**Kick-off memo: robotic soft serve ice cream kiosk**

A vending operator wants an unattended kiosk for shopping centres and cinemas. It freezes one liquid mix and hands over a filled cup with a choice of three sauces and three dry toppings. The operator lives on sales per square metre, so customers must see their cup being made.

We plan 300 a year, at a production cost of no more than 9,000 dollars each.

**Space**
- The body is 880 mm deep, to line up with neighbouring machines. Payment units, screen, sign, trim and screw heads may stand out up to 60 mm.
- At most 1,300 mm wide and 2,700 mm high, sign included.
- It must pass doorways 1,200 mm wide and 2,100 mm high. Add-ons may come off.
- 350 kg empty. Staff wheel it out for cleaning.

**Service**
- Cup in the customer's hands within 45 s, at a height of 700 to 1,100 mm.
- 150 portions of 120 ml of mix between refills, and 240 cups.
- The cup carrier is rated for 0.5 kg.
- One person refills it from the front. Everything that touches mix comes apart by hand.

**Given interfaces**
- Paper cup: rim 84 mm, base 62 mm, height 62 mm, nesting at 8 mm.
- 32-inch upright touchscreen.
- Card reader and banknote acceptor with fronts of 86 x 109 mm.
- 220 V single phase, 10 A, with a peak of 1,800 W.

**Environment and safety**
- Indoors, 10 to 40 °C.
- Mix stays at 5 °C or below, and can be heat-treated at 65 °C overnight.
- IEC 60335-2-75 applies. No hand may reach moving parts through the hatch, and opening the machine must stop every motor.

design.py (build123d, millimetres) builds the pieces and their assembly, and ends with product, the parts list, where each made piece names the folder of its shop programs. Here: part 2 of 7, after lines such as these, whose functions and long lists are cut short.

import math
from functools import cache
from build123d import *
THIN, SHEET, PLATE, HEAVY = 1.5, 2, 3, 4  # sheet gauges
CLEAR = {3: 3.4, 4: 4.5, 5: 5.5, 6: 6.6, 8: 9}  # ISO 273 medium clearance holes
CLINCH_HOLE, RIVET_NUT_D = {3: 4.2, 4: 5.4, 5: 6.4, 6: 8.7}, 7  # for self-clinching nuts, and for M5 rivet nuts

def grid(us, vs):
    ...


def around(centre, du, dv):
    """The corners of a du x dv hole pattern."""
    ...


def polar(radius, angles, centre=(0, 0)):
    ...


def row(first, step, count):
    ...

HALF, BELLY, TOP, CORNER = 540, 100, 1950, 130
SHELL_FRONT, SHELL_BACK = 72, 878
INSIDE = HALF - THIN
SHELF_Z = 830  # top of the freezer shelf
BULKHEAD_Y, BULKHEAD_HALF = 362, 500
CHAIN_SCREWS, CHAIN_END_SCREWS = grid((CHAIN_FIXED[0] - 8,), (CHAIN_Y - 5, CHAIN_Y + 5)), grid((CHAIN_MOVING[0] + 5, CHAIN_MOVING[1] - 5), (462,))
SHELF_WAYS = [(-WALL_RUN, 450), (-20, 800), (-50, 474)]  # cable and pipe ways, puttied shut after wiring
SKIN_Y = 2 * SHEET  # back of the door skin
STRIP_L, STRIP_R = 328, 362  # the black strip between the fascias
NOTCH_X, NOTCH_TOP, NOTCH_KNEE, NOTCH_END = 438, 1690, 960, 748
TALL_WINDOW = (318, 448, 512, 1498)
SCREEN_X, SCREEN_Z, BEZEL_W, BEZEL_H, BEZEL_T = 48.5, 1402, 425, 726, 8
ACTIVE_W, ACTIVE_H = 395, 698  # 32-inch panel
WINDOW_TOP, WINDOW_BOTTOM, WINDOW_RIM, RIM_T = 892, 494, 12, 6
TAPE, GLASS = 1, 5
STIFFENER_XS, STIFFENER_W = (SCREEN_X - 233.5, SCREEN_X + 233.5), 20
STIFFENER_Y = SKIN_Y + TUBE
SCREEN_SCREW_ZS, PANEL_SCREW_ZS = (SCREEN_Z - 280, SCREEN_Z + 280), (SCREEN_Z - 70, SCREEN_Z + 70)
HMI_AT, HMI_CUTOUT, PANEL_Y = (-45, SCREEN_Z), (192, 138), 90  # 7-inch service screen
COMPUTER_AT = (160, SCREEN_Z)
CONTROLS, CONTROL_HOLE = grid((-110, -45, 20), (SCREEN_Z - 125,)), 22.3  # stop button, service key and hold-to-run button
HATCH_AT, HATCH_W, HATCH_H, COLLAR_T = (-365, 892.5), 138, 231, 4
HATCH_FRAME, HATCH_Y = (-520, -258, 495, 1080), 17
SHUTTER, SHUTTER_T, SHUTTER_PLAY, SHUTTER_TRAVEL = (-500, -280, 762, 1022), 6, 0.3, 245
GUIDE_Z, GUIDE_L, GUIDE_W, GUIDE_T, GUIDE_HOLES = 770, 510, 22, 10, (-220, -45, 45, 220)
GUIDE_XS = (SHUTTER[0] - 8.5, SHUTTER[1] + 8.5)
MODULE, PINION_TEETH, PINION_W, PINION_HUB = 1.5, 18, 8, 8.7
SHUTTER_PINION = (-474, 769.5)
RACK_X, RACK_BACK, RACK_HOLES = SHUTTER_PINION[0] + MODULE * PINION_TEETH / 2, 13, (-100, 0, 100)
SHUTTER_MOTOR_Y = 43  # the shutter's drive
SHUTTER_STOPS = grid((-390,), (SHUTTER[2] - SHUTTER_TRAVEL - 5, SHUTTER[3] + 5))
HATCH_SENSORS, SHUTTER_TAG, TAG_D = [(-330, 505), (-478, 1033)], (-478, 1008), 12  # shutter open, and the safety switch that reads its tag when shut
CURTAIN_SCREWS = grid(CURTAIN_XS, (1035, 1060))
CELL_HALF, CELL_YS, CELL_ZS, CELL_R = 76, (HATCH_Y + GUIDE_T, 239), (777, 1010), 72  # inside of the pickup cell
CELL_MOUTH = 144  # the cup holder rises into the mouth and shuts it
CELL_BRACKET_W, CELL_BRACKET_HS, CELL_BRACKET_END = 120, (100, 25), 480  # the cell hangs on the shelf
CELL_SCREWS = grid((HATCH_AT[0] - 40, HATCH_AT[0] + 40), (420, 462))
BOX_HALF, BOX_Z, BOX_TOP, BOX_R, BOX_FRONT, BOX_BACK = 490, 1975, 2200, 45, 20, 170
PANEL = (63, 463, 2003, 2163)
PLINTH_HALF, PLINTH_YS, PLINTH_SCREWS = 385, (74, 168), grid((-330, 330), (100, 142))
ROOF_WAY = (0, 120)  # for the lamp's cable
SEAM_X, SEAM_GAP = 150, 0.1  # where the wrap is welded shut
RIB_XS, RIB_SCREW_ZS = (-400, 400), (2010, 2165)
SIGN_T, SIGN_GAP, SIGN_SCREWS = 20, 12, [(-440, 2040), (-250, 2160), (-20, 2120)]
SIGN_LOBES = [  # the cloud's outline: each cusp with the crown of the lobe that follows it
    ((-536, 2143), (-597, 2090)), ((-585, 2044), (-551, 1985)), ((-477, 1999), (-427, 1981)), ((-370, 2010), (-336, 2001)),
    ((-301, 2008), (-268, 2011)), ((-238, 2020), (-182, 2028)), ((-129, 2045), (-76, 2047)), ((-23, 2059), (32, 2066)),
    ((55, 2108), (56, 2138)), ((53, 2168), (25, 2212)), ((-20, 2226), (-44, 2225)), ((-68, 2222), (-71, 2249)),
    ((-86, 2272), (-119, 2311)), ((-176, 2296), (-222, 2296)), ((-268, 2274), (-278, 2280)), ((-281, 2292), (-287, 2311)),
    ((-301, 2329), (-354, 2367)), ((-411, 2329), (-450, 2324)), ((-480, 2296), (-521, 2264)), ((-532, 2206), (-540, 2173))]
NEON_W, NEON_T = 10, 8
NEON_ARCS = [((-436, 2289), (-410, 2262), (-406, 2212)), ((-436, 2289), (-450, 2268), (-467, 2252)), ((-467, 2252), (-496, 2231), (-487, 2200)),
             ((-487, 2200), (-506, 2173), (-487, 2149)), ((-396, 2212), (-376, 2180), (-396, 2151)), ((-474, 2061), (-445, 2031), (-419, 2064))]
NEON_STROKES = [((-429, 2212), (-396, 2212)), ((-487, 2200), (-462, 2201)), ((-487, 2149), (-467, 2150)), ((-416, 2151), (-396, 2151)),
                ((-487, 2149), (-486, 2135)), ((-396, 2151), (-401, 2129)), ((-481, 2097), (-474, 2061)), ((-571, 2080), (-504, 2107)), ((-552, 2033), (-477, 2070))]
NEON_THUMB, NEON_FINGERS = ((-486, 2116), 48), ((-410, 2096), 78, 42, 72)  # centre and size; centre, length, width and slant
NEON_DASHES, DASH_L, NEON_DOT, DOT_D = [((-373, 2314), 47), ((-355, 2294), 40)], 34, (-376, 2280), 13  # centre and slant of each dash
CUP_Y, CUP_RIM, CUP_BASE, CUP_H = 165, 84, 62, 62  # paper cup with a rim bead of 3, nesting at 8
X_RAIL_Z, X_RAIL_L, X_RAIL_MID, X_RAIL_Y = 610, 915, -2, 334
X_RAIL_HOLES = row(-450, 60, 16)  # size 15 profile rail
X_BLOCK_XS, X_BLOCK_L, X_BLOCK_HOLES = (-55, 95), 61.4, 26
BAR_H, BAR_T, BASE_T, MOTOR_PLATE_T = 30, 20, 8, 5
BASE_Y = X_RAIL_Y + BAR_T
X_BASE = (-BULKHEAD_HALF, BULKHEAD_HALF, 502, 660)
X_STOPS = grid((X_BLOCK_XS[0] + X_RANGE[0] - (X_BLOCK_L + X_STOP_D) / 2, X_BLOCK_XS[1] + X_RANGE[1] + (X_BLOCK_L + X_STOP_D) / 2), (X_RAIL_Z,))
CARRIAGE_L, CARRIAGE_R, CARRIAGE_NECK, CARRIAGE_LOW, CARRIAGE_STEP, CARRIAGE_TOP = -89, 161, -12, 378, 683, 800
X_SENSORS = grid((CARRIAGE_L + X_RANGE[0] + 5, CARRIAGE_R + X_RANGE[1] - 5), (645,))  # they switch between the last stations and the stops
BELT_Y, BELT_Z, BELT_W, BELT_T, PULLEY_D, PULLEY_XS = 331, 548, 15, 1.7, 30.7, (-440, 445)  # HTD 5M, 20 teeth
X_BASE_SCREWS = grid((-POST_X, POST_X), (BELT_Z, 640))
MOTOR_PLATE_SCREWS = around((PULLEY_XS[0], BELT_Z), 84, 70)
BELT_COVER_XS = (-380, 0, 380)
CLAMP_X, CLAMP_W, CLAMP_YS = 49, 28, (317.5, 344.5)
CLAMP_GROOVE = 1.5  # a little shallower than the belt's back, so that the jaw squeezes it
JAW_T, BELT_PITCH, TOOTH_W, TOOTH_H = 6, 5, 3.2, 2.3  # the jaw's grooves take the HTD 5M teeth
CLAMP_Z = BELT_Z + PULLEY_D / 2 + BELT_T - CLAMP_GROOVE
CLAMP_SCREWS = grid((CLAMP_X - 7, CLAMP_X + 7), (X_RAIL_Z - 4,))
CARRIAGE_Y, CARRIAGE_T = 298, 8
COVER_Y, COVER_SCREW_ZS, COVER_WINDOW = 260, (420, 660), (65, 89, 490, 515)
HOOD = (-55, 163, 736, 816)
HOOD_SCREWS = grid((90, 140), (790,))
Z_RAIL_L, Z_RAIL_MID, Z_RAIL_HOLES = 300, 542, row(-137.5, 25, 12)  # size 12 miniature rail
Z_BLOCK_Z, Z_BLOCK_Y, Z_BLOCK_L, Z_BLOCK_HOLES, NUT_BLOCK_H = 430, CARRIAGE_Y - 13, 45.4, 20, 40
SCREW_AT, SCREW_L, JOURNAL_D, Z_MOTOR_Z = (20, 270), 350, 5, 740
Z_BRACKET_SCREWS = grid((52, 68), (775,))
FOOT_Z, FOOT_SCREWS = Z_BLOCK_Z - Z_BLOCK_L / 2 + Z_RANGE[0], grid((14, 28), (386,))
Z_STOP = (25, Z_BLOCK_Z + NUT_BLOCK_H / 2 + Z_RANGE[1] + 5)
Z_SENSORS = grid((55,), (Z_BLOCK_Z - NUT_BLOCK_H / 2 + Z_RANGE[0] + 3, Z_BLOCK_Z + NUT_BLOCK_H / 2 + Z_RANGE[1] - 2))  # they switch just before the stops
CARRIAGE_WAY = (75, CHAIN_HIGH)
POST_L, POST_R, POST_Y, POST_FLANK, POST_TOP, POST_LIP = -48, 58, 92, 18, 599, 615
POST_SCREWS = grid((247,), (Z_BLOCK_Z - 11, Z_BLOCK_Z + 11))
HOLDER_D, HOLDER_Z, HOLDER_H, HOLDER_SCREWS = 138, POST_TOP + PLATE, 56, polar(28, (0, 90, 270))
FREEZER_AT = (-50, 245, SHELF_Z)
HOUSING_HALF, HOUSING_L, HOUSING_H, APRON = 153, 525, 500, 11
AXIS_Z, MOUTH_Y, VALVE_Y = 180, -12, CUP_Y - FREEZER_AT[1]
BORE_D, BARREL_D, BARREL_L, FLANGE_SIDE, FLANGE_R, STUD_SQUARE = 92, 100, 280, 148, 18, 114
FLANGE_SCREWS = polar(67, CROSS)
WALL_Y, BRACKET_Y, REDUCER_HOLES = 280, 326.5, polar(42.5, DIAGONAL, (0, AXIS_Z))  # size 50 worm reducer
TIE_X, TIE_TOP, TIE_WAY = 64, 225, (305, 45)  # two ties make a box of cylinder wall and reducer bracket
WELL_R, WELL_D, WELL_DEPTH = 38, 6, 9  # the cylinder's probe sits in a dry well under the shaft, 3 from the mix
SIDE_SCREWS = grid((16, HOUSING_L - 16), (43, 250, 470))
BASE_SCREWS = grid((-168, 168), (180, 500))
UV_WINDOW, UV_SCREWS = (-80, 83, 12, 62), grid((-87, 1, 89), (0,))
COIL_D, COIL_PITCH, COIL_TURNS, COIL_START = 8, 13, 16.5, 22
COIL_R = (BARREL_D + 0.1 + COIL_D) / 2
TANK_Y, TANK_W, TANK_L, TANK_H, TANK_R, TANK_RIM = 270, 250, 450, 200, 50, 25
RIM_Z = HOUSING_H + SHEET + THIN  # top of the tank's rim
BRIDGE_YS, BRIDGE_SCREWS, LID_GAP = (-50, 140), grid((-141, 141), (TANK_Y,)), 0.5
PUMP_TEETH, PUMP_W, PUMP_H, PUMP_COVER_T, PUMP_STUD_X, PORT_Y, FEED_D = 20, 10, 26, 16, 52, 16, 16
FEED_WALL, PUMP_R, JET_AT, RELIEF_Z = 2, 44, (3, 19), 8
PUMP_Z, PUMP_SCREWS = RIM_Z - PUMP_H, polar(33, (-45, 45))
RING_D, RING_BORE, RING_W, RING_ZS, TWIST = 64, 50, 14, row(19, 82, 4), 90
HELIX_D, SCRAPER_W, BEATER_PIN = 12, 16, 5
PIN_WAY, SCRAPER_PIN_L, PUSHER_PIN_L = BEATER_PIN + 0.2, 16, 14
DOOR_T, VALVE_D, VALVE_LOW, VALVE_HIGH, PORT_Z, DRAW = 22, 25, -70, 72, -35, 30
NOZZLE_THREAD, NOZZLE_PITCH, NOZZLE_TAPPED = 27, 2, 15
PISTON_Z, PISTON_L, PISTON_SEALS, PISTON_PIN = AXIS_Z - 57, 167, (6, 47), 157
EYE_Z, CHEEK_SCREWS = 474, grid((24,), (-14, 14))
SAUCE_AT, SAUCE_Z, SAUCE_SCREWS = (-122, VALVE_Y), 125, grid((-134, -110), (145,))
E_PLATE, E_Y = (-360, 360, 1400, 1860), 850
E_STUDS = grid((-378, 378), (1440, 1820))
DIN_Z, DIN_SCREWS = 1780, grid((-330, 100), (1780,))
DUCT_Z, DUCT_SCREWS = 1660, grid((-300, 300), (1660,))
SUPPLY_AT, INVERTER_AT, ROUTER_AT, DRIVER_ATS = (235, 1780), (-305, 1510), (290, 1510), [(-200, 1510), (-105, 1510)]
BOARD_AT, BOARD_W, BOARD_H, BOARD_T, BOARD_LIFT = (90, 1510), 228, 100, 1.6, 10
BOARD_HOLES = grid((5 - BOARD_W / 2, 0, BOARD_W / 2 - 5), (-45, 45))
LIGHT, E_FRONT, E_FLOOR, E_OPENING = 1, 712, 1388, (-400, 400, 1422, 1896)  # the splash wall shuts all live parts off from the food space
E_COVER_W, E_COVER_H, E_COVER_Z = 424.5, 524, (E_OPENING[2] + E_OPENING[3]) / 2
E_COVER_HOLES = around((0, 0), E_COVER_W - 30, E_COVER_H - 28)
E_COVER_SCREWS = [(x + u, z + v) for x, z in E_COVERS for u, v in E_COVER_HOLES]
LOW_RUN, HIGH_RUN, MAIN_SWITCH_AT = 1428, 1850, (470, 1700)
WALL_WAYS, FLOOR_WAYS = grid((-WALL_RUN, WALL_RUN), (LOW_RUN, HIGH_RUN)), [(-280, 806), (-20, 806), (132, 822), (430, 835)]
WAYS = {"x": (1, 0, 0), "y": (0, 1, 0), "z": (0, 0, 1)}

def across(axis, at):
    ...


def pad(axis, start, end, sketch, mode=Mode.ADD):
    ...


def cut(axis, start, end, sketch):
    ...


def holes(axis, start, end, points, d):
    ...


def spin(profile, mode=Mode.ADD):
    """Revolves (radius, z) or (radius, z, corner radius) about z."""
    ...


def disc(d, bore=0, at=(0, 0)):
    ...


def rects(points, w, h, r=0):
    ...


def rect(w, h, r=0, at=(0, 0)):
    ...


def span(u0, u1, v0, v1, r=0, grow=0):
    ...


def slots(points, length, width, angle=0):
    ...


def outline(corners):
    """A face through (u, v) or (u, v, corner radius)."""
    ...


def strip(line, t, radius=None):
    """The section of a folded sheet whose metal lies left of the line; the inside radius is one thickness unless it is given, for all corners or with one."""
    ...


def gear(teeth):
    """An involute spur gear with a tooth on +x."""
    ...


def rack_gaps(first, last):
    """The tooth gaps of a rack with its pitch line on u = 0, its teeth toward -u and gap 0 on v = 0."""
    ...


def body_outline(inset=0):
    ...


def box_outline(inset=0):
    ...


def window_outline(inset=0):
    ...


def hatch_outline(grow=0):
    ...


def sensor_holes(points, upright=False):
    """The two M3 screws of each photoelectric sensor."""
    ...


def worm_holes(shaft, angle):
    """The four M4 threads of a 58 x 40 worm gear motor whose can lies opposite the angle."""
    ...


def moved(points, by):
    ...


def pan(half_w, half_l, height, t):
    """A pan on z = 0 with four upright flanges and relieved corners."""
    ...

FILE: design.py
def make_side_fascia():
    gap = SHEET + 0.5
    right, low, high = HALF - gap, BELLY + gap, TOP - gap
    with BuildPart() as fascia:
        pad("y", 0, SHEET, outline([(STRIP_R, low, 45), (right, low, CORNER - gap), (right, high, CORNER - gap), (STRIP_R, high, 45),
                                    (STRIP_R, NOTCH_TOP, 4), (NOTCH_X, NOTCH_TOP, 62), (NOTCH_X, (NOTCH_KNEE + NOTCH_END) / 2 - 6, 330), (STRIP_R, NOTCH_END, 4)]))
    return fascia.part


def make_screen_bezel():
    with BuildPart() as bezel:
        pad("y", -BEZEL_T, 0, rect(BEZEL_W, BEZEL_H, 5))
        cut("y", -BEZEL_T, 0, rect(ACTIVE_W + 1, ACTIVE_H + 1, 1))
    return bezel.part


def make_window_rim():
    with BuildPart() as rim:
        pad("y", -RIM_T, 0, window_outline())
        cut("y", -RIM_T, 0, window_outline(WINDOW_RIM))
    return rim.part


def make_window_tape():
    with BuildPart() as tape:
        pad("y", 0, TAPE, window_outline(-4) - window_outline(WINDOW_RIM - 3))
    return tape.part


def make_window_pane():
    with BuildPart() as pane:
        pad("y", 0, GLASS, window_outline(-4))
    return pane.part


def make_tall_tape():
    with BuildPart() as tape:
        pad("y", 0, TAPE, span(*TALL_WINDOW, 4, 14) - span(*TALL_WINDOW, 3, 1))
    return tape.part


def make_tall_pane():
    with BuildPart() as pane:
        pad("y", 0, GLASS, span(*TALL_WINDOW, 4, 14))
    return pane.part


def make_hatch_collar():
    with BuildPart() as collar:
        pad("y", 0, COLLAR_T, hatch_outline(5) - hatch_outline(0))
    return collar.part


GUIDE_SCREWS = grid(GUIDE_XS, [GUIDE_Z + z for z in GUIDE_HOLES])
SHUTTER_MID = (SHUTTER[2] + SHUTTER[3]) / 2
RACK_SCREWS_AT = grid((RACK_X + 8,), [SHUTTER_MID + z for z in RACK_HOLES])


def make_hatch_frame():
    x0, x1, z0, z1 = HATCH_FRAME
    with BuildPart() as frame:
        pad("z", z0 - 10, z1, strip([(x1, SKIN_Y), (x1, HATCH_Y), (x0, HATCH_Y), (x0, SKIN_Y)], SHEET))
        cut("y", SKIN_Y, HATCH_Y, hatch_outline(1))
        holes("y", SKIN_Y, HATCH_Y, GUIDE_SCREWS + SHUTTER_STOPS, CLINCH_HOLE[4])
        holes("y", SKIN_Y, HATCH_Y, CURTAIN_SCREWS, CLEAR[3])
        holes("y", SKIN_Y, HATCH_Y, sensor_holes(HATCH_SENSORS), CLINCH_HOLE[3])
    return frame.part


def make_shutter():
    with BuildPart() as shutter:
        pad("y", 0, SHUTTER_T, span(*SHUTTER, 3))
        holes("y", 0, SHUTTER_T, RACK_SCREWS_AT, 3)
        holes("y", 0, SHUTTER_T, [SHUTTER_TAG], TAG_D + 0.1)
    return shutter.part


GUIDE_SECTION = [(-7.5, 0), (8.5 - SHUTTER_PLAY, 0), (8.5 - SHUTTER_PLAY, SHUTTER_T + 2 * SHUTTER_PLAY),
                 (GUIDE_W - 7.5, SHUTTER_T + 2 * SHUTTER_PLAY), (GUIDE_W - 7.5, GUIDE_T), (-7.5, GUIDE_T)]


@cache
def make_shutter_guide():
    with BuildPart() as guide:
        pad("z", -GUIDE_L / 2, GUIDE_L / 2, outline(GUIDE_SECTION))
        holes("y", 0, GUIDE_T, grid((0,), GUIDE_HOLES), CLEAR[4])
    return guide.part


RACK_L, RACK_GAPS = SHUTTER[3] - SHUTTER[2], 28  # gaps on each side of the middle one


def make_shutter_rack():
    """Along z, with the pitch line on x = 0, the teeth toward -x and a gap at z = 0."""
    with BuildPart() as rack:
        pad("y", 0, PINION_W, span(-MODULE, RACK_BACK, -RACK_L / 2, RACK_L / 2))
        cut("y", 0, PINION_W, rack_gaps(-RACK_GAPS, RACK_GAPS))
        holes("y", 0, PINION_W, grid((8,), RACK_HOLES), CLEAR[3])
    return rack.part


PINION_BORE, HUB_OUTSIDE = 8, [(8.5, 0), (9, 0.5), (9, PINION_HUB)]


@cache
def make_pinion():
    with BuildPart() as pinion:
        spin([(PINION_BORE / 2, 0.5), (PINION_BORE / 2 + 0.5, 0)] + HUB_OUTSIDE + [(PINION_BORE / 2, PINION_HUB)])
        pad("z", PINION_HUB, PINION_HUB + PINION_W, gear(PINION_TEETH) - disc(PINION_BORE))
        holes("x", 0, 9, [(0, 4.5)], 4)
    return pinion.part


def make_shutter_bracket():
    foot, x = HATCH_Y + GUIDE_T, GUIDE_XS[0]
    with BuildPart() as bracket:
        pad("z", GUIDE_Z - 58, GUIDE_Z + 58, strip([(x - 8, foot), (x + 12, foot), (x + 12, SHUTTER_MOTOR_Y - SHEET), (-448, SHUTTER_MOTOR_Y - SHEET)], SHEET))
        holes("y", foot, foot + SHEET, grid((x,), (GUIDE_Z + GUIDE_HOLES[1], GUIDE_Z + GUIDE_HOLES[2])), CLEAR[4])
        holes("y", foot + 5, SHUTTER_MOTOR_Y, worm_holes(SHUTTER_PINION, 90), CLEAR[4])
        holes("y", foot + 5, SHUTTER_MOTOR_Y, [SHUTTER_PINION], 13.4)
    return bracket.part


CELL_XS = (HATCH_AT[0] - CELL_HALF, HATCH_AT[0] + CELL_HALF)


def cell_plan():
    left, right, front, back = CELL_XS[0] - THIN, CELL_XS[1] + THIN, CELL_YS[0], CELL_YS[1] + THIN
    return outline([(left, front), (right, front), (right, back, CELL_R + THIN), (left, back, CELL_R + THIN)])


def make_cell_wall():
    """With floor, roof and cup holder it shuts the hatch off from the machine: a hand reaches the cup and nothing else."""
    (left, right), (front, back) = CELL_XS, CELL_YS
    with BuildPart() as wall:
        pad("z", *CELL_ZS, strip([(left, front), (left, back, CELL_R), (right, back, CELL_R), (right, front)], THIN))
    return wall.part


def make_cell_floor():
    with BuildPart() as floor:
        pad("z", -THIN, 0, cell_plan())
        holes("z", -THIN, 0, [(HATCH_AT[0], CUP_Y)], CELL_MOUTH)
    return floor.part


def make_cell_roof():
    with BuildPart() as roof:
        pad("z", 0, THIN, cell_plan())
    return roof.part


def cell_back(inset):
    """Where the outside of the cell's back lies, so far in from the bracket's side."""
    return CELL_YS[1] - CELL_R + math.sqrt((CELL_R + THIN) ** 2 - (CELL_BRACKET_W / 2 - inset - CELL_HALF + CELL_R) ** 2)


def make_cell_bracket():
    """Carries the cell on the cabinet, so that the door swings clear wherever the cup holder stands. Its slots set the mouth over the holder."""
    left, right, relief = HATCH_AT[0] - CELL_BRACKET_W / 2, HATCH_AT[0] + CELL_BRACKET_W / 2, 2 * SHEET + 0.5
    top, tail = [SHELF_Z + height for height in CELL_BRACKET_HS]
    with BuildPart() as bracket:
        pad("y", cell_back(SHEET), CELL_BRACKET_END, strip([(left, top), (left, SHELF_Z), (right, SHELF_Z), (right, top)], SHEET))
        cut("z", SHELF_Z, SHELF_Z + relief, cell_plan() + span(left, right, CUP_Y, cell_back(relief)))
        cut("x", left, right, outline([(CELL_YS[1], top), (CELL_BRACKET_END, tail), (CELL_BRACKET_END, top)]))
        cut("z", SHELF_Z, SHELF_Z + SHEET, slots(CELL_SCREWS, 11, CLEAR[5], 90))
    return bracket.part


def make_service_bracket():
    left, right = STIFFENER_XS
    section = [(left - 10, STIFFENER_Y), (left + 16, STIFFENER_Y), (left + 16, PANEL_Y - THIN), (right - 16, PANEL_Y - THIN), (right - 16, STIFFENER_Y), (right + 10, STIFFENER_Y)]
    with BuildPart() as bracket:
        pad("z", SCREEN_Z - 160, SCREEN_Z + 100, strip(section, THIN))
        holes("y", PANEL_Y - THIN, PANEL_Y, CONTROLS, CONTROL_HOLE)
        cut("y", PANEL_Y - THIN, PANEL_Y, rect(*HMI_CUTOUT, 1, HMI_AT))
        holes("y", PANEL_Y - THIN, PANEL_Y, around(HMI_AT, 150, 150) + around(COMPUTER_AT, 75, 75), CLEAR[4])  # the computer's are VESA 75
        holes("y", STIFFENER_Y, STIFFENER_Y + THIN, grid(STIFFENER_XS, PANEL_SCREW_ZS), CLEAR[5])
    return bracket.part


# Light box

def make_box_front():
    with BuildPart() as front:
        pad("y", 0, THIN, box_outline(THIN))
        cut("y", 0, THIN, span(*PANEL, 18))
        holes("y", 0, THIN, SIGN_SCREWS, CLEAR[5])
    return front.part


def make_box_wrap():
    line = [(SEAM_X + SEAM_GAP, BOX_Z), (BOX_HALF, BOX_Z), (BOX_HALF, BOX_TOP), (-BOX_HALF, BOX_TOP), (-BOX_HALF, BOX_Z), (SEAM_X, BOX_Z)]
    with BuildPart() as wrap:
        pad("y", BOX_FRONT, BOX_BACK - THIN, strip(line, THIN, BOX_R - THIN))
        holes("z", BOX_Z, BOX_Z + THIN, [ROOF_WAY], 20)
    return wrap.part


@cache
def make_box_rib():
    with BuildPart() as rib:
        pad("y", -SHEET, 0, span(-15, 15, BOX_Z + THIN, BOX_TOP - THIN))
        holes("y", -SHEET, 0, grid((0,), RIB_SCREW_ZS), CLINCH_HOLE[4])
    return rib.part


def make_box_back():
    with BuildPart() as back:
        pad("y", -THIN, 0, box_outline())
        holes("y", -THIN, 0, grid(RIB_XS, RIB_SCREW_ZS), CLEAR[4])
    return back.part


def make_plinth():
    with BuildPart() as plinth:
        add(pan(PLINTH_HALF, (PLINTH_YS[1] - PLINTH_YS[0]) / 2, BOX_Z - TOP, PLATE))
        holes("z", 0, PLATE, moved(PLINTH_SCREWS, (0, -sum(PLINTH_YS) / 2)), CLINCH_HOLE[6])
        holes("z", 0, PLATE, moved([ROOF_WAY], (0, -sum(PLINTH_YS) / 2)), 20)
    return plinth.part


def make_diffuser():
    with BuildPart() as diffuser:
        pad("y", 0, PLATE, span(*PANEL, 24, 10))
    return diffuser.part


def make_sign():
    with BuildPart() as sign:
        with BuildSketch(across("y", 0)):
            with BuildLine():
                for (cusp, crown), (following, _) in zip(SIGN_LOBES, SIGN_LOBES[1:] + SIGN_LOBES[:1]):
                    ThreePointArc(cusp, crown, following)
            make_face()
        extrude(amount=SIGN_T, dir=(0, -1, 0))
        holes("y", -15, 0, SIGN_SCREWS, 5)
    return sign.part


def make_neon_figure():
    (thumb, d), (fingers, length, width, slant) = NEON_THUMB, NEON_FINGERS
    arcs = [Edge.make_three_point_arc(*points) for points in NEON_ARCS]
    with BuildSketch() as strokes:
        for arc in arcs:
            SlotArc(arc, NEON_W)
        for a, b in NEON_STROKES:
            SlotCenterPoint(((a[0] + b[0]) / 2, (a[1] + b[1]) / 2), b, NEON_W)
        add(disc(d, d - 2 * NEON_W, thumb))
        add(slots([fingers], length, width, slant) - slots([fingers], length - 2 * NEON_W, width - 2 * NEON_W, slant))
    with BuildPart() as figure:
        pad("y", -NEON_T, 0, strokes.sketch)
    return figure.part


@cache
def make_neon_dash():
    with BuildPart() as dash:
        pad("z", 0, NEON_T, slots([(0, 0)], DASH_L, NEON_W))
    return dash.part


def make_neon_dot():
    with BuildPart() as dot:
        pad("z", 0, NEON_T, disc(DOT_D))
    return dot.part


def make_electrical_plate():
    x0, x1, z0, z1 = E_PLATE
    foot = SHELL_BACK - 2 * SHEET
    with BuildPart() as plate:
        pad("z", z0, z1, strip([(x0 - 32, foot), (x0 - SHEET, foot), (x0 - SHEET, E_Y), (x1 + SHEET, E_Y), (x1 + SHEET, foot), (x1 + 32, foot)], SHEET))
        holes("y", foot, foot + SHEET, E_STUDS, 6)
        holes("y", E_Y, E_Y + SHEET, DIN_SCREWS + DUCT_SCREWS + INVERTER_SCREWS + DRIVER_SCREWS + ROUTER_SCREWS + SUPPLY_SCREWS, CLINCH_HOLE[4])
        holes("y", E_Y, E_Y + SHEET, moved(BOARD_HOLES, BOARD_AT), CLINCH_HOLE[3])  # self-clinching standoffs
    return plate.part


INVERTER_SCREWS, ROUTER_SCREWS = moved([(0, -80), (0, 80)], INVERTER_AT), moved([(0, -52), (0, 52)], ROUTER_AT)
DRIVER_SCREWS = [p for at in DRIVER_ATS for p in moved([(0, -56), (0, 56)], at)]
SUPPLY_FEET = (80, 130)
SUPPLY_SCREWS = around(SUPPLY_AT, *SUPPLY_FEET)


def make_splash_wall():
    """Front and floor of the electrical compartment; the cabinet's walls and roof are its other sides."""
    with BuildPart() as wall:
        pad("x", -INSIDE, INSIDE, strip([(E_FRONT, TOP), (E_FRONT, E_FLOOR), (SHELL_BACK - SHEET, E_FLOOR)], LIGHT))
        pad("y", E_FRONT, SHELL_BACK, body_outline(THIN), Mode.INTERSECT)
        cut("y", E_FRONT, E_FRONT + LIGHT, span(*E_OPENING, 4))
        holes("y", E_FRONT, E_FRONT + LIGHT, WALL_WAYS, 50)
        holes("y", E_FRONT, E_FRONT + LIGHT, [MAIN_SWITCH_AT], CONTROL_HOLE)
        holes("y", E_FRONT, E_FRONT + LIGHT, E_COVER_SCREWS, CLINCH_HOLE[4])
        holes("z", E_FLOOR, E_FLOOR + LIGHT, FLOOR_WAYS, 50)
    return wall.part


@cache
def make_electrical_cover():
    """One of two, which come out between the bottles and the cup tubes. Their screws earth them."""
    with BuildPart() as cover:
        add(pan(E_COVER_W / 2, E_COVER_H / 2, 12, LIGHT))
        holes("z", 0, LIGHT, E_COVER_HOLES, CLEAR[4])
    return cover.part


def make_output_board():
    with BuildPart() as board:
        pad("z", 0, BOARD_T, rect(BOARD_W, BOARD_H))
        holes("z", 0, BOARD_T, BOARD_HOLES, 3.2)
    return board.part


# Cup carrier

X_RAIL_SCREWS = grid([X_RAIL_MID + x for x in X_RAIL_HOLES], (X_RAIL_Z,))
X_BLOCK_SCREWS = [p for x in X_BLOCK_XS for p in around((x, X_RAIL_Z), X_BLOCK_HOLES, X_BLOCK_HOLES)]
Z_RAIL_SCREWS = grid((0,), [Z_RAIL_MID + z for z in Z_RAIL_HOLES])
Z_BLOCK_SCREWS = around((0, Z_BLOCK_Z), Z_BLOCK_HOLES, Z_BLOCK_HOLES)
NUT_SCREWS = polar(8, (90, 270), SCREW_AT)
NEMA_23, NEMA_17 = 47.14, 31  # hole squares


def make_x_base():
    with BuildPart() as base:
        pad("y", 0, BASE_T, span(*X_BASE, 5))
        cut("y", 0, BASE_T, rect(68, 60, 3, (PULLEY_XS[0], BELT_Z)))
        holes("y", 0, BASE_T, X_BASE_SCREWS, CLEAR[5])
        holes("y", 0, BASE_T, X_RAIL_SCREWS, 4)
        holes("y", 0, BASE_T, MOTOR_PLATE_SCREWS, 5)
        holes("y", 0, BASE_T, X_STOPS + [(PULLEY_XS[1], BELT_Z)], 6)
        holes("y", 0, BASE_T, sensor_holes(X_SENSORS), 3)
        holes("z", X_BASE[2], X_BASE[2] + 12, grid(BELT_COVER_XS, (BASE_T / 2,)), 4)
    return base.part


def make_rail_bar():
    with BuildPart() as bar:
        pad("x", -X_RAIL_L / 2, X_RAIL_L / 2, rect(BAR_T, BAR_H))
        holes("y", -BAR_T, BAR_T, grid(X_RAIL_HOLES, (0,)), CLEAR[4])
    return bar.part


def make_x_motor_plate():
    with BuildPart() as plate:
        pad("y", -MOTOR_PLATE_T, 0, rect(104, 86, 5))
        holes("y", -MOTOR_PLATE_T, 0, [(0, 0)], 38.4)  # NEMA 23 pilot
        holes("y", -MOTOR_PLATE_T, 0, around((0, 0), NEMA_23, NEMA_23), 5)
        cut("y", -MOTOR_PLATE_T, 0, slots(moved(MOTOR_PLATE_SCREWS, (-PULLEY_XS[0], -BELT_Z)), 11, CLEAR[5]))  # to tighten the belt
    return plate.part


IDLER_SEAT, IDLER_END = BASE_Y - BELT_Y - 10.2, BASE_Y - BELT_Y + 10.2

IDLER_OUTSIDE = [(8, 0), (8, IDLER_SEAT), (4.98, IDLER_SEAT), (4.98, IDLER_END - 0.4), (4.58, IDLER_END)]


def make_idler_axle():
    with BuildPart() as axle:
        spin([(CLEAR[6] / 2, 0)] + IDLER_OUTSIDE + [(CLEAR[6] / 2, IDLER_END)])
    return axle.part


def make_belt_cover():
    low, front = X_BASE[2] - THIN, CARRIAGE_Y + CARRIAGE_T + 2.5
    with BuildPart() as cover:
        pad("x", -BULKHEAD_HALF, BULKHEAD_HALF, strip([(front, X_RAIL_Z - 20), (front, low), (BULKHEAD_Y - 0.2, low)], THIN))
        holes("z", low, low + THIN, grid(BELT_COVER_XS, (BASE_Y + BASE_T / 2,)), CLEAR[4])
        holes("y", front, front + THIN, [p for p in X_BASE_SCREWS if p[1] == BELT_Z], 12)  # for the key, which passes between the belt's runs
    return cover.part


def make_belt_clamp():
    back, foot = CARRIAGE_Y + CARRIAGE_T, CLAMP_Z
    with BuildPart() as clamp:
        pad("x", -CLAMP_W / 2, CLAMP_W / 2, outline([(312, foot), (350, foot), (350, 590), (317, 590, 5.5), (317, 614), (back, 614), (back, 593), (312, 593, 5.5)]))
        cut("z", foot, foot + CLAMP_GROOVE, rect(CLAMP_W, BELT_W + 1, at=(0, BELT_Y)))
        holes("y", back, 317, moved(CLAMP_SCREWS, (-CLAMP_X, 0)), 4)
        holes("z", foot, foot + 14, grid((0,), CLAMP_YS), 4)
    return clamp.part


JAW_GROOVES = grid(row(-2 * BELT_PITCH, BELT_PITCH, 5), (BELT_Y,))


def make_clamp_jaw():
    with BuildPart() as jaw:
        pad("z", -JAW_T, 0, span(-CLAMP_W / 2, CLAMP_W / 2, 312, 350, 2))
        cut("z", -TOOTH_H, 0, slots(JAW_GROOVES, BELT_W + 1 + TOOTH_W, TOOTH_W, 90))
        holes("z", -JAW_T, 0, grid((0,), CLAMP_YS), CLEAR[4])
    return jaw.part


def make_carriage_plate():
    shape = [(CARRIAGE_L, CARRIAGE_LOW, 3), (CARRIAGE_R, CARRIAGE_LOW, 3), (CARRIAGE_R, CARRIAGE_TOP, 3), (CARRIAGE_NECK, CARRIAGE_TOP, 3), (CARRIAGE_NECK, CARRIAGE_STEP, 4), (CARRIAGE_L, CARRIAGE_STEP, 3)]
    with BuildPart() as plate:
        pad("y", 0, CARRIAGE_T, outline(shape))
        cut("y", 0, CARRIAGE_T, span(-72, -30, 400, 570, 12))
        holes("y", 0, CARRIAGE_T, [CARRIAGE_WAY], 30)
        holes("y", 0, CARRIAGE_T, X_BLOCK_SCREWS + CLAMP_SCREWS + FOOT_SCREWS, CLEAR[4])
        holes("y", 0, CARRIAGE_T, Z_BRACKET_SCREWS + HOOD_SCREWS + CHAIN_END_SCREWS + [Z_STOP], 4)
        holes("y", 0, CARRIAGE_T, Z_RAIL_SCREWS + sensor_holes(Z_SENSORS, True), 3)
        holes("x", CARRIAGE_L, CARRIAGE_L + 12, grid((CARRIAGE_T / 2,), COVER_SCREW_ZS), 4)
        holes("x", CARRIAGE_R - 12, CARRIAGE_R, grid((CARRIAGE_T / 2,), COVER_SCREW_ZS), 4)
    return plate.part


def make_lift_bracket():
    with BuildPart() as bracket:
        pad("x", -4, 76, strip([(SCREW_AT[1] - 22, Z_MOTOR_Z - PLATE), (CARRIAGE_Y, Z_MOTOR_Z - PLATE), (CARRIAGE_Y, 786)], PLATE))
        holes("z", Z_MOTOR_Z - PLATE, Z_MOTOR_Z, [SCREW_AT], 22.3)  # NEMA 17 pilot
        holes("z", Z_MOTOR_Z - PLATE, Z_MOTOR_Z, around(SCREW_AT, NEMA_17, NEMA_17), CLEAR[3])
        holes("y", CARRIAGE_Y - PLATE, CARRIAGE_Y, Z_BRACKET_SCREWS, CLEAR[4])
    return bracket.part


FOOT_BORE, FOOT_SEAT, NUT_BORE, NUT_FRONT = 13, 15.99, 10.4, 238


def make_screw_foot():
    with BuildPart() as foot:
        pad("z", -20, 0, span(9, 33, SCREW_AT[1] - 12, CARRIAGE_Y, 1))
        holes("z", -20, 0, [SCREW_AT], FOOT_BORE)
        holes("z", -6, 0, [SCREW_AT], FOOT_SEAT)  # press fit for bearing 625
        holes("y", CARRIAGE_Y - 13, CARRIAGE_Y, moved(FOOT_SCREWS, (0, -FOOT_Z)), 4)
    return foot.part


def make_nut_block():
    left, right, half = POST_L + SHEET, POST_R - SHEET, NUT_BLOCK_H / 2
    shape = [(left, NUT_FRONT), (right, NUT_FRONT), (right, 256), (32, 256, 5.5), (32, 295), (19, 295), (19, Z_BLOCK_Y, 5.5), (-14, Z_BLOCK_Y), (-14, 256, 5.5), (left, 256)]
    with BuildPart() as block:
        pad("z", -half, half, outline(shape))
        holes("z", -half, half, [SCREW_AT], NUT_BORE)
        holes("z", half - 12, half, NUT_SCREWS, 3)
        holes("y", NUT_FRONT, Z_BLOCK_Y, moved(Z_BLOCK_SCREWS, (0, -Z_BLOCK_Z)), CLEAR[3])
        holes("y", NUT_FRONT, Z_BLOCK_Y - 13, moved(Z_BLOCK_SCREWS, (0, -Z_BLOCK_Z)), 6)
        holes("x", left, left + 10, moved(POST_SCREWS, (0, -Z_BLOCK_Z)), 4)
        holes("x", right - 10, right, moved(POST_SCREWS, (0, -Z_BLOCK_Z)), 4)
    return block.part


POST_LOW, POST_KNEE, POST_BACK, POST_WAIST = Z_BLOCK_Z - NUT_BLOCK_H / 2, Z_BLOCK_Z + NUT_BLOCK_H / 2, 256, 205


def post_notch():
    """What is cut from the post's sides: the room before the lift's covers."""
    return outline([(POST_BACK + 4, POST_KNEE), (POST_BACK + 4, POST_LIP), (POST_WAIST, POST_LIP), (POST_WAIST, POST_KNEE, 10)])


def make_holder_post():
    """A front face that rises to a lip, between two bevelled flanks."""
    left, right, shoulder = POST_L + POST_FLANK, POST_R - POST_FLANK, POST_Y + POST_FLANK
    with BuildPart() as post:
        pad("z", POST_LOW, POST_TOP, strip([(POST_L, POST_BACK), (POST_L, shoulder), (left, POST_Y), (right, POST_Y), (POST_R, shoulder)], SHEET))
        pad("z", POST_TOP, POST_LIP, span(left + SHEET, right - SHEET, POST_Y, POST_Y + SHEET))
        cut("x", POST_L, POST_R, post_notch())
        holes("x", POST_L, POST_R, POST_SCREWS, CLEAR[4])
    return post.part


def make_post_cheek():
    """The post's right side is welded on, as a brake can't fold so deep a channel"""
    with BuildPart() as cheek:
        pad("x", -SHEET, 0, span(POST_Y + POST_FLANK + SHEET / math.sqrt(2), POST_BACK, POST_LOW, POST_TOP) - post_notch())
        holes("x", -SHEET, 0, POST_SCREWS, CLEAR[4])
    return cheek.part


def make_holder_seat():
    with BuildPart() as seat:
        pad("z", 0, PLATE, span(POST_L - 2, POST_R + 2, POST_Y + 6, 207, 24))
        holes("z", 0, PLATE, moved(HOLDER_SCREWS, (0, CUP_Y)), CLEAR[4])
        holes("z", 0, PLATE, [(0, CUP_Y)], 12.4)  # M12 cup sensor
    return seat.part


HOLDER_OUTSIDE = [(52, 0), (HOLDER_D / 2, 12, 8), (HOLDER_D / 2, 40, 20), (53, HOLDER_H, 8)]
HOLDER_INSIDE = [(47, HOLDER_H), (CUP_BASE / 2 + 0.6, 18), (18, 18), (18, 0)]  # the funnel catches a cup that falls 16 off its axis


def make_cup_holder():
    with BuildPart() as holder:
        spin(HOLDER_OUTSIDE + HOLDER_INSIDE)
        holes("z", 0, 12, HOLDER_SCREWS, 4)
    return holder.part


def make_right_cover():
    back, edge = CARRIAGE_Y + CARRIAGE_T, CARRIAGE_R + THIN
    with BuildPart() as cover:
        pad("z", CARRIAGE_LOW, HOOD[2] - 0.5, strip([(35, COVER_Y + 12), (35, COVER_Y), (edge, COVER_Y), (edge, back + 1)], THIN))
        holes("x", CARRIAGE_R, edge, grid((back - CARRIAGE_T / 2,), COVER_SCREW_ZS), CLEAR[4])
        cut("y", COVER_Y, COVER_Y + THIN, span(*COVER_WINDOW, 1))
    return cover.part


def make_left_cover():
    back, edge = CARRIAGE_Y + CARRIAGE_T, CARRIAGE_L - THIN
    with BuildPart() as cover:
        pad("z", CARRIAGE_LOW, CARRIAGE_STEP + 2, strip([(edge, back + 1), (edge, COVER_Y), (-17, COVER_Y), (-17, COVER_Y + 20)], THIN))
        holes("x", edge, CARRIAGE_L, grid((back - CARRIAGE_T / 2,), COVER_SCREW_ZS), CLEAR[4])
    return cover.part


def make_motor_hood():
    x0, x1, low, top = HOOD
    front, back, relief = 244, CARRIAGE_Y + CARRIAGE_T + THIN, 2 * THIN + 0.5
    with BuildPart() as hood:
        pad("x", x0 + relief, x1 - relief, strip([(back, top - 36), (back, top), (front, top), (front, low)], THIN))
        pad("z", low, top - relief, strip([(x0, front + 52), (x0, front), (x1, front), (x1, front + 52)], THIN))
        holes("y", back - THIN, back, HOOD_SCREWS, CLEAR[4])
    return hood.part


# Freezer housing

def housing_channel(y, way):
    """The plan of an end plate whose flanges carry the side panels."""
    edge = HOUSING_HALF - THIN
    return strip([(-way * edge, y + way * 26), (-way * edge, y), (way * edge, y), (way * edge, y + way * 26)], SHEET)


def make_freezer_front():
    with BuildPart() as front:
        pad("z", -APRON, HOUSING_H, housing_channel(0, 1))
        holes("y", 0, SHEET, [(0, AXIS_Z)], 118)
        cut("y", 0, SHEET, span(*UV_WINDOW, 1))
        holes("y", 0, SHEET, UV_SCREWS, CLEAR[4])
        holes("y", 0, SHEET, moved(FLANGE_SCREWS, (0, AXIS_Z)) + CHEEK_HOLES, CLINCH_HOLE[5])
        holes("y", 0, SHEET, SAUCE_SCREWS, CLINCH_HOLE[4])
        holes("y", 0, SHEET, FRONT_SENSOR_HOLES, CLINCH_HOLE[3])
        holes("x", -HOUSING_HALF, HOUSING_HALF, [p for p in SIDE_SCREWS if p[0] < WALL_Y], CLINCH_HOLE[4])
    return front.part


CHEEK_HOLES = [(side * x, EYE_Z + z) for x, z in CHEEK_SCREWS for side in (-1, 1)]
DOOR_SENSOR, SENSOR_LIFT = (100, AXIS_Z), 14  # looks at the edge of the freezer's door
FRONT_SENSOR_HOLES = sensor_holes([DOOR_SENSOR], True)


@cache
def make_front_rib():
    """Carries the draw actuator's thrust down to the cylinder's flange."""
    with BuildPart() as rib:
        pad("x", -PLATE / 2, PLATE / 2, span(SHEET, 27, AXIS_Z + 86, HOUSING_H))
    return rib.part


def make_freezer_back():
    with BuildPart() as back:
        pad("z", PLATE, HOUSING_H, housing_channel(HOUSING_L, -1))
        cut("y", HOUSING_L - SHEET, HOUSING_L, span(-110, 110, 25, 260, 20))
        holes("x", -HOUSING_HALF, HOUSING_HALF, [p for p in SIDE_SCREWS if p[0] > WALL_Y], CLINCH_HOLE[4])
    return back.part


def make_freezer_base():
    edge = HOUSING_HALF - THIN - SHEET
    half = [(edge, SHEET + 3), (edge, 30), (HOUSING_HALF, 30), (HOUSING_HALF, 130), (180, 130, 5), (180, HOUSING_L + 5, 5)]
    with BuildPart() as base:
        pad("z", 0, PLATE, outline(half + [(-p[0], *p[1:]) for p in half[::-1]]))
        cut("z", 0, PLATE, span(-105, 105, -20, 40, 5))  # room for the UV lamp
        holes("z", 0, PLATE, BASE_SCREWS, CLEAR[5])
        holes("z", 0, PLATE, [(0, SHELF_WAYS[2][1] - FREEZER_AT[1])], 50)
    return base.part


def make_freezer_top():
    with BuildPart() as top:
        pad("z", 0, SHEET, span(-HOUSING_HALF, HOUSING_HALF, 0, HOUSING_L + 5, 3))
        cut("z", 0, SHEET, rect(TANK_W + 18, TANK_L + 18, TANK_R + 9, (0, TANK_Y)))
        holes("z", 0, SHEET, BRIDGE_SCREWS, CLINCH_HOLE[5])
    return top.part


@cache
def make_freezer_side():
    with BuildPart() as side:
        pad("x", 0, THIN, span(SHEET + 2, HOUSING_L - 4, PLATE + 0.5, HOUSING_H - 0.5, 2))
        cut("x", 0, THIN, span(WALL_Y + 8, 462, -20, 270, 12))  # for the beater motor and its air
        holes("x", 0, THIN, SIDE_SCREWS, CLEAR[4])
    return side.part


BOSS_SEAT, SPIGOT_SEAT = 50, 70  # for the cylinder's end and the reducer; welded up on a mandrel, in line within 0.2, which the coupling's slot takes up
WALL_TOOLING = grid((-45, 45), (AXIS_Z - 70,))  # they hold the wall for boring


def make_cylinder_wall():
    with BuildPart() as wall:
        pad("y", 0, PLATE, outline([(-120, PLATE), (120, PLATE), (70, AXIS_Z + 62, 20), (-70, AXIS_Z + 62, 20)]))
        holes("y", 0, PLATE, [(0, AXIS_Z)], BOSS_SEAT)
        holes("y", 0, PLATE, REDUCER_HOLES, 22)  # for the socket that drives the reducer's bolts
        holes("y", 0, PLATE, [(-35, 55), (35, 55)], 40)
        holes("y", 0, PLATE, [(0, AXIS_Z - WELL_R)], 16)  # for the cylinder's probe
        holes("y", 0, PLATE, WALL_TOOLING, CLEAR[6])
    return wall.part


def make_reducer_bracket():
    with BuildPart() as bracket:
        pad("x", -110, 70, strip([(BRACKET_Y + HEAVY + 60, PLATE + HEAVY), (BRACKET_Y + HEAVY, PLATE + HEAVY), (BRACKET_Y + HEAVY, AXIS_Z + 62)], HEAVY))
        holes("y", BRACKET_Y, BRACKET_Y + HEAVY, [(0, AXIS_Z)], SPIGOT_SEAT)
        holes("y", BRACKET_Y, BRACKET_Y + HEAVY, REDUCER_HOLES, CLEAR[8])
    return bracket.part


@cache
def make_reducer_tie():
    """The beater's thrust comes back to the cylinder through bracket, ties, wall and circlip; 300 N move the shaft's collar 0.5 of its 1.7 to the seal."""
    with BuildPart() as tie:
        pad("x", 0, PLATE, span(WALL_Y + PLATE, BRACKET_Y, PLATE, TIE_TOP))
        holes("x", 0, PLATE, [TIE_WAY], 28)
    return tie.part


# Freezing cylinder and beater: z runs back from the cylinder's mouth, -y is up

INLET_Z = TANK_Y - PORT_Y - MOUTH_Y
FEED_LOW = AXIS_Z + BORE_D / 2 + 0.5
SOCKET_D, SOCKET_L, SOCKET_SEAT = 20, RIM_Z - TANK_H - FEED_LOW, 17
FEED_Z = RIM_Z - TANK_H - SOCKET_SEAT
FEED_L = PUMP_Z - PUMP_COVER_T + 8.5 - FEED_Z  # the check valve's flange lies between its top and the floor of the pump's socket
FEED_SEAL_ZS, FEED_SEAL_D, FEED_SEAL_W = (4, FEED_L - 4), 13.8, 2.1  # grooves for O-rings 13.5 x 1.5
SUCTION_L = PUMP_Z - PUMP_COVER_T + 10 - (RIM_Z - TANK_H + 8)


def make_cylinder():
    with BuildPart() as cylinder:
        pad("z", 0, BARREL_L, disc(BARREL_D, BORE_D))
        holes("y", -BARREL_D, 0, [(0, INLET_Z)], FEED_D + 0.1)
    return cylinder.part


def make_cylinder_flange():
    with BuildPart() as flange:
        pad("z", 0, -MOUTH_Y, rect(FLANGE_SIDE, FLANGE_SIDE, FLANGE_R))
        holes("z", 0, -MOUTH_Y, [(0, 0)], BARREL_D + 0.2)
        holes("z", 0, -MOUTH_Y, around((0, 0), STUD_SQUARE, STUD_SQUARE), 8)
        holes("z", 0, -MOUTH_Y, FLANGE_SCREWS, CLEAR[5])
        holes("z", 0, 6, FLANGE_SCREWS, 10)
    return flange.part


END_T, CLIP_D, CLIP_T, CLIP_SLOT = 12, 47, 2, 2.15  # groove for a circlip DIN 471 50 x 2, behind the cylinder wall
CLIP_GROOVE = (END_T + PLATE + CLIP_T - CLIP_SLOT, END_T + PLATE + CLIP_T)
END_OUTSIDE = [(BARREL_D / 2, 0), (BARREL_D / 2, END_T), (BOSS_SEAT / 2 - 0.02, END_T), (BOSS_SEAT / 2 - 0.02, 23.5), (BOSS_SEAT / 2 - 0.5, 24)]
# The 20 x 35 x 7 seal and the 20 x 23 bush go in from the barrel; its pressure holds them on their shoulders.
END_INSIDE = [(10.5, 24), (10.5, 22), (11.5, 22), (11.5, 7), (17.5, 7), (17.5, 0.5), (18, 0)]


def make_cylinder_end():
    with BuildPart() as end:
        spin(END_OUTSIDE + END_INSIDE)
        cut("z", *CLIP_GROOVE, disc(BOSS_SEAT, CLIP_D))
        holes("z", END_T - WELL_DEPTH, END_T, [(0, WELL_R)], WELL_D)
    return end.part


def make_evaporator():
    """Copper tube wound on the cylinder; both ends look down, where their pipes are brazed on."""
    with BuildPart() as coil:
        with BuildLine():
            path = Helix(COIL_PITCH, COIL_PITCH * COIL_TURNS, COIL_R, center=(0, 0, COIL_D / 2))
        with BuildSketch(Plane(path @ 0, z_dir=path % 0)):
            add(disc(COIL_D, COIL_D - 2))
        sweep(is_frenet=True)
    return coil.part


SOCKET_OUTSIDE = [(FEED_D / 2, 0), (FEED_D / 2, AXIS_Z + BARREL_D / 2 - FEED_LOW), (SOCKET_D / 2, AXIS_Z + BARREL_D / 2 - FEED_LOW), (SOCKET_D / 2, SOCKET_L)]
SOCKET_INSIDE = [(FEED_D / 2 + 0.6, SOCKET_L), (FEED_D / 2 + 0.1, SOCKET_L - 1.5), (FEED_D / 2 + 0.1, SOCKET_L - SOCKET_SEAT), (6, SOCKET_L - SOCKET_SEAT), (6, 0)]


def make_feed_socket():
    """Flush with the tank's floor: with the feed tube pulled, the tank drains through it, the cylinder and the draw valve."""
    with BuildPart() as socket:
        spin(SOCKET_OUTSIDE + SOCKET_INSIDE)
    return socket.part


def make_feed_tube():
    """Plugs into the pump's cover and the feed socket, and pulls out for brushing."""
    with BuildPart() as tube:
        pad("z", 0, FEED_L, disc(FEED_D, FEED_D - 2 * FEED_WALL))
        for z in FEED_SEAL_ZS:
            cut("z", z - FEED_SEAL_W / 2, z + FEED_SEAL_W / 2, disc(FEED_D, FEED_SEAL_D))
    return tube.part


def make_suction_tube():
    with BuildPart() as tube:
        pad("z", 0, SUCTION_L, disc(FEED_D, FEED_D - 2 * FEED_WALL))
    return tube.part


@cache
def make_beater_ring():
    with BuildPart() as ring:
        pad("z", -RING_W / 2, RING_W / 2, disc(RING_D, RING_BORE))
        holes("x", 0, RING_D, [(0, 0)], BEATER_PIN)
        holes("y", 0, RING_D, [(0, 0)], BEATER_PIN)
    return ring.part


SHAFT_OUTSIDE = [(RING_D / 2, -7), (RING_D / 2, 7), (15, 7), (15, 13.3), (9.98, 13.3), (9.98, 63), (8.8, 65)]
SHAFT_INSIDE = [(0, 65), (0, 4), (6, 4), (6, -7)]
TANG_W, TANG_Z = 12, 44.5


def make_beater_shaft():
    with BuildPart() as shaft:
        spin(SHAFT_OUTSIDE + SHAFT_INSIDE)
        cut("z", TANG_Z, 65, rects([(0, -TANG_W), (0, TANG_W)], 30, TANG_W))
        holes("y", RING_D / 2 - 7, RING_D, [(0, 0)], BEATER_PIN)
    return shaft.part


HELIX_R, HELIX_LEAD = (RING_D + HELIX_D) / 2 + 0.05, (RING_ZS[1] - RING_ZS[0]) * 360 / TWIST
HELIX_H = RING_ZS[-1] - RING_ZS[0]


@cache
def make_beater_helix():
    with BuildPart() as helix:
        with BuildLine():
            path = Helix(HELIX_LEAD, HELIX_H, HELIX_R)
        with BuildSketch(Plane(path @ 0, z_dir=path % 0)):
            Circle(HELIX_D / 2)
        sweep(is_frenet=True)
    return helix.part


SCRAPER_L = RING_ZS[1] - RING_ZS[0] + RING_W
SCRAPER_SECTION = [(RING_D / 2 + 0.1, -SCRAPER_W / 2), (41, -SCRAPER_W / 2), (45.2, SCRAPER_W / 2 - 2.5), (45, SCRAPER_W / 2), (RING_D / 2 + 0.1, SCRAPER_W / 2)]
SCRAPER_SLOT = 7  # the rear pin stands in a slot, so that the blade floats both frozen and hot


@cache
def make_scraper():
    with BuildPart() as scraper:
        pad("z", -RING_W / 2, SCRAPER_L - RING_W / 2, outline(SCRAPER_SECTION))
        holes("x", 0, BORE_D, [(0, 0)], PIN_WAY)
        cut("x", 0, BORE_D, slots([(0, SCRAPER_L - RING_W)], SCRAPER_SLOT, PIN_WAY, 90))
    return scraper.part


PUSHER_OUTSIDE = [(14.4, -10), (14.9, -9.5), (14.9, 0.3), (19, 0.3), (19, 2), (44, 2), (44, 12), (RING_BORE / 2 - 0.1, 12), (RING_BORE / 2 - 0.1, 25.5), (RING_BORE / 2 - 0.6, 26)]
PUSHER_INSIDE = [(6, 26), (6, -10)]
VANE_GAPS, VANE_GAP_D = polar(48, row(0, 60, 6)), 34
DRIVE_SLOT_AT, DRIVE_SLOT_L, DRIVE_SLOT_FLOOR = (0, RING_BORE / 2), 20, RING_ZS[0] - 3  # open toward the beater, so that pusher and idler pull out for washing


def make_end_pusher():
    with BuildPart() as pusher:
        spin(PUSHER_OUTSIDE + PUSHER_INSIDE)
        holes("z", 2, 12, VANE_GAPS, VANE_GAP_D)
        cut("z", DRIVE_SLOT_FLOOR, PUSHER_OUTSIDE[-1][1], slots([DRIVE_SLOT_AT], DRIVE_SLOT_L, PIN_WAY, 90))
    return pusher.part


def make_beater_idler():
    half = [(5, -18.8), (5, 30, 3), (23, 30, 8), (23, 254, 8), (5, 254, 3), (5, RING_ZS[-1] + 3.8)]
    with BuildPart() as idler:
        pad("y", -HEAVY / 2, HEAVY / 2, outline(half + [(-p[0], *p[1:]) for p in half[::-1]]))
        cut("y", -HEAVY, HEAVY, slots(grid((-11, 11), row(70, 72, 3)), 62, 13, 90))
    return idler.part


COUPLING_OUTSIDE = [(17.5, 0), (18, 0.5), (18, 30), (12.49, 30), (12.49, 121), (11.5, 122)]
COUPLING_Z, SOCKET_DEPTH, TANG_PLAY, END_THREAD = 310, 20.2, 0.5, 22  # the slot's floor passes the beater's thrust to the reducer
KEY_AT, KEY_L, KEY_W, KEY_FLOOR = 75, 40, 8, 8.5  # DIN 6885 key 8 x 7


def make_drive_coupling():
    with BuildPart() as coupling:
        spin([(0, 0)] + COUPLING_OUTSIDE + [(0, 122)])
        cut("z", 0, SOCKET_DEPTH, rect(40, TANG_W + TANG_PLAY))
        cut("x", KEY_FLOOR, 13, slots([(0, KEY_AT)], KEY_L, KEY_W, 90))
        holes("z", 122 - END_THREAD, 122, [(0, 0)], 8)
    return coupling.part


# Freezer door and draw valve: x and z from the cylinder's axis, y from its mouth

VALVE_AT, VALVE_BOSS, OUTLET_D, BEARING_SEAT, IDLER_SLOT = (0, VALVE_Y - MOUTH_Y), 24, 16, 30, 19
DOOR_GROOVE = (110, 102, 2.4)  # O-ring 103 x 3
LEAD_ANGLE, LEAD_L, LEAD_R = 18, 4, 2  # ISO 3601-2 lead-in for the piston's O-rings, rounded into the bore
LEAD_MOUTH = VALVE_D / 2 + LEAD_L * math.tan(math.radians(LEAD_ANGLE))
VALVE_LEAD = [(LEAD_MOUTH, VALVE_HIGH), (VALVE_D / 2, VALVE_HIGH - LEAD_L, LEAD_R), (VALVE_D / 2, VALVE_LOW)]


def make_freezer_door():
    with BuildPart() as door:
        pad("y", -DOOR_T, 0, rect(FLANGE_SIDE, FLANGE_SIDE, FLANGE_R))
        pad("y", VALVE_AT[1] - VALVE_BOSS, -DOOR_T, span(-26, 26, VALVE_LOW, VALVE_HIGH, 8))
        revolve(Pos(*VALVE_AT) * (Plane.XZ * outline([(0, VALVE_HIGH), *VALVE_LEAD, (0, VALVE_LOW)])), Axis((*VALVE_AT, 0), WAYS["z"]), mode=Mode.SUBTRACT)
        holes("z", VALVE_LOW, VALVE_LOW + NOZZLE_TAPPED, [VALVE_AT], NOZZLE_THREAD)
        holes("y", VALVE_AT[1], 0, [(0, PORT_Z)], OUTLET_D)  # its edge, which the O-rings pass, is rounded by hand
        holes("y", -DOOR_T, 0, around((0, 0), STUD_SQUARE, STUD_SQUARE), CLEAR[8])
        holes("y", -11, 0, [(0, 0)], BEARING_SEAT)  # the beater's front bearing
        cut("y", -IDLER_SLOT, -11, slots([(0, 0)], 15, HEAVY + 0.4))  # keeps the idler from turning
        cut("y", -DOOR_GROOVE[2], 0, disc(*DOOR_GROOVE[:2]))
    return door.part


PISTON_R, SEAL_R, SEAL_W, ROD_BORE, ROD_DEPTH, PIN_HOLE = VALVE_D / 2 - 0.05, 10, 4, 14.2, 22, 6.1  # grooves for O-rings 20 x 3
PISTON_OUTSIDE = [(PISTON_R - 1, 0), (PISTON_R, 1.5), (PISTON_R, PISTON_L - 0.5), (PISTON_R - 0.5, PISTON_L)]


def make_draw_piston():
    with BuildPart() as piston:
        spin([(0, 0)] + PISTON_OUTSIDE + [(0, PISTON_L)])
        for z in PISTON_SEALS:
            cut("z", z - SEAL_W / 2, z + SEAL_W / 2, disc(VALVE_D, 2 * SEAL_R))
        holes("z", PISTON_L - ROD_DEPTH, PISTON_L, [(0, 0)], ROD_BORE)
        holes("x", -VALVE_D, VALVE_D, [(0, PISTON_PIN)], PIN_HOLE)
    return piston.part


NOZZLE_OUTSIDE = [(14, -18), (18, -4), (18, 0), (12, 0), (12, 3), (NOZZLE_THREAD / 2, 3), (NOZZLE_THREAD / 2, 10.5), (12, 12)]
NOZZLE_INSIDE = [(10, 12), (10, -15)]


def make_star_nozzle():
    with BuildPart() as nozzle:
        spin([(0, -18)] + NOZZLE_OUTSIDE + NOZZLE_INSIDE + [(0, -15)])
        cut("z", -18, -15, disc(10) + [slots([(0, 0)], 19.5, 3.2, a) for a in (0, 60, 120)])
    return nozzle.part
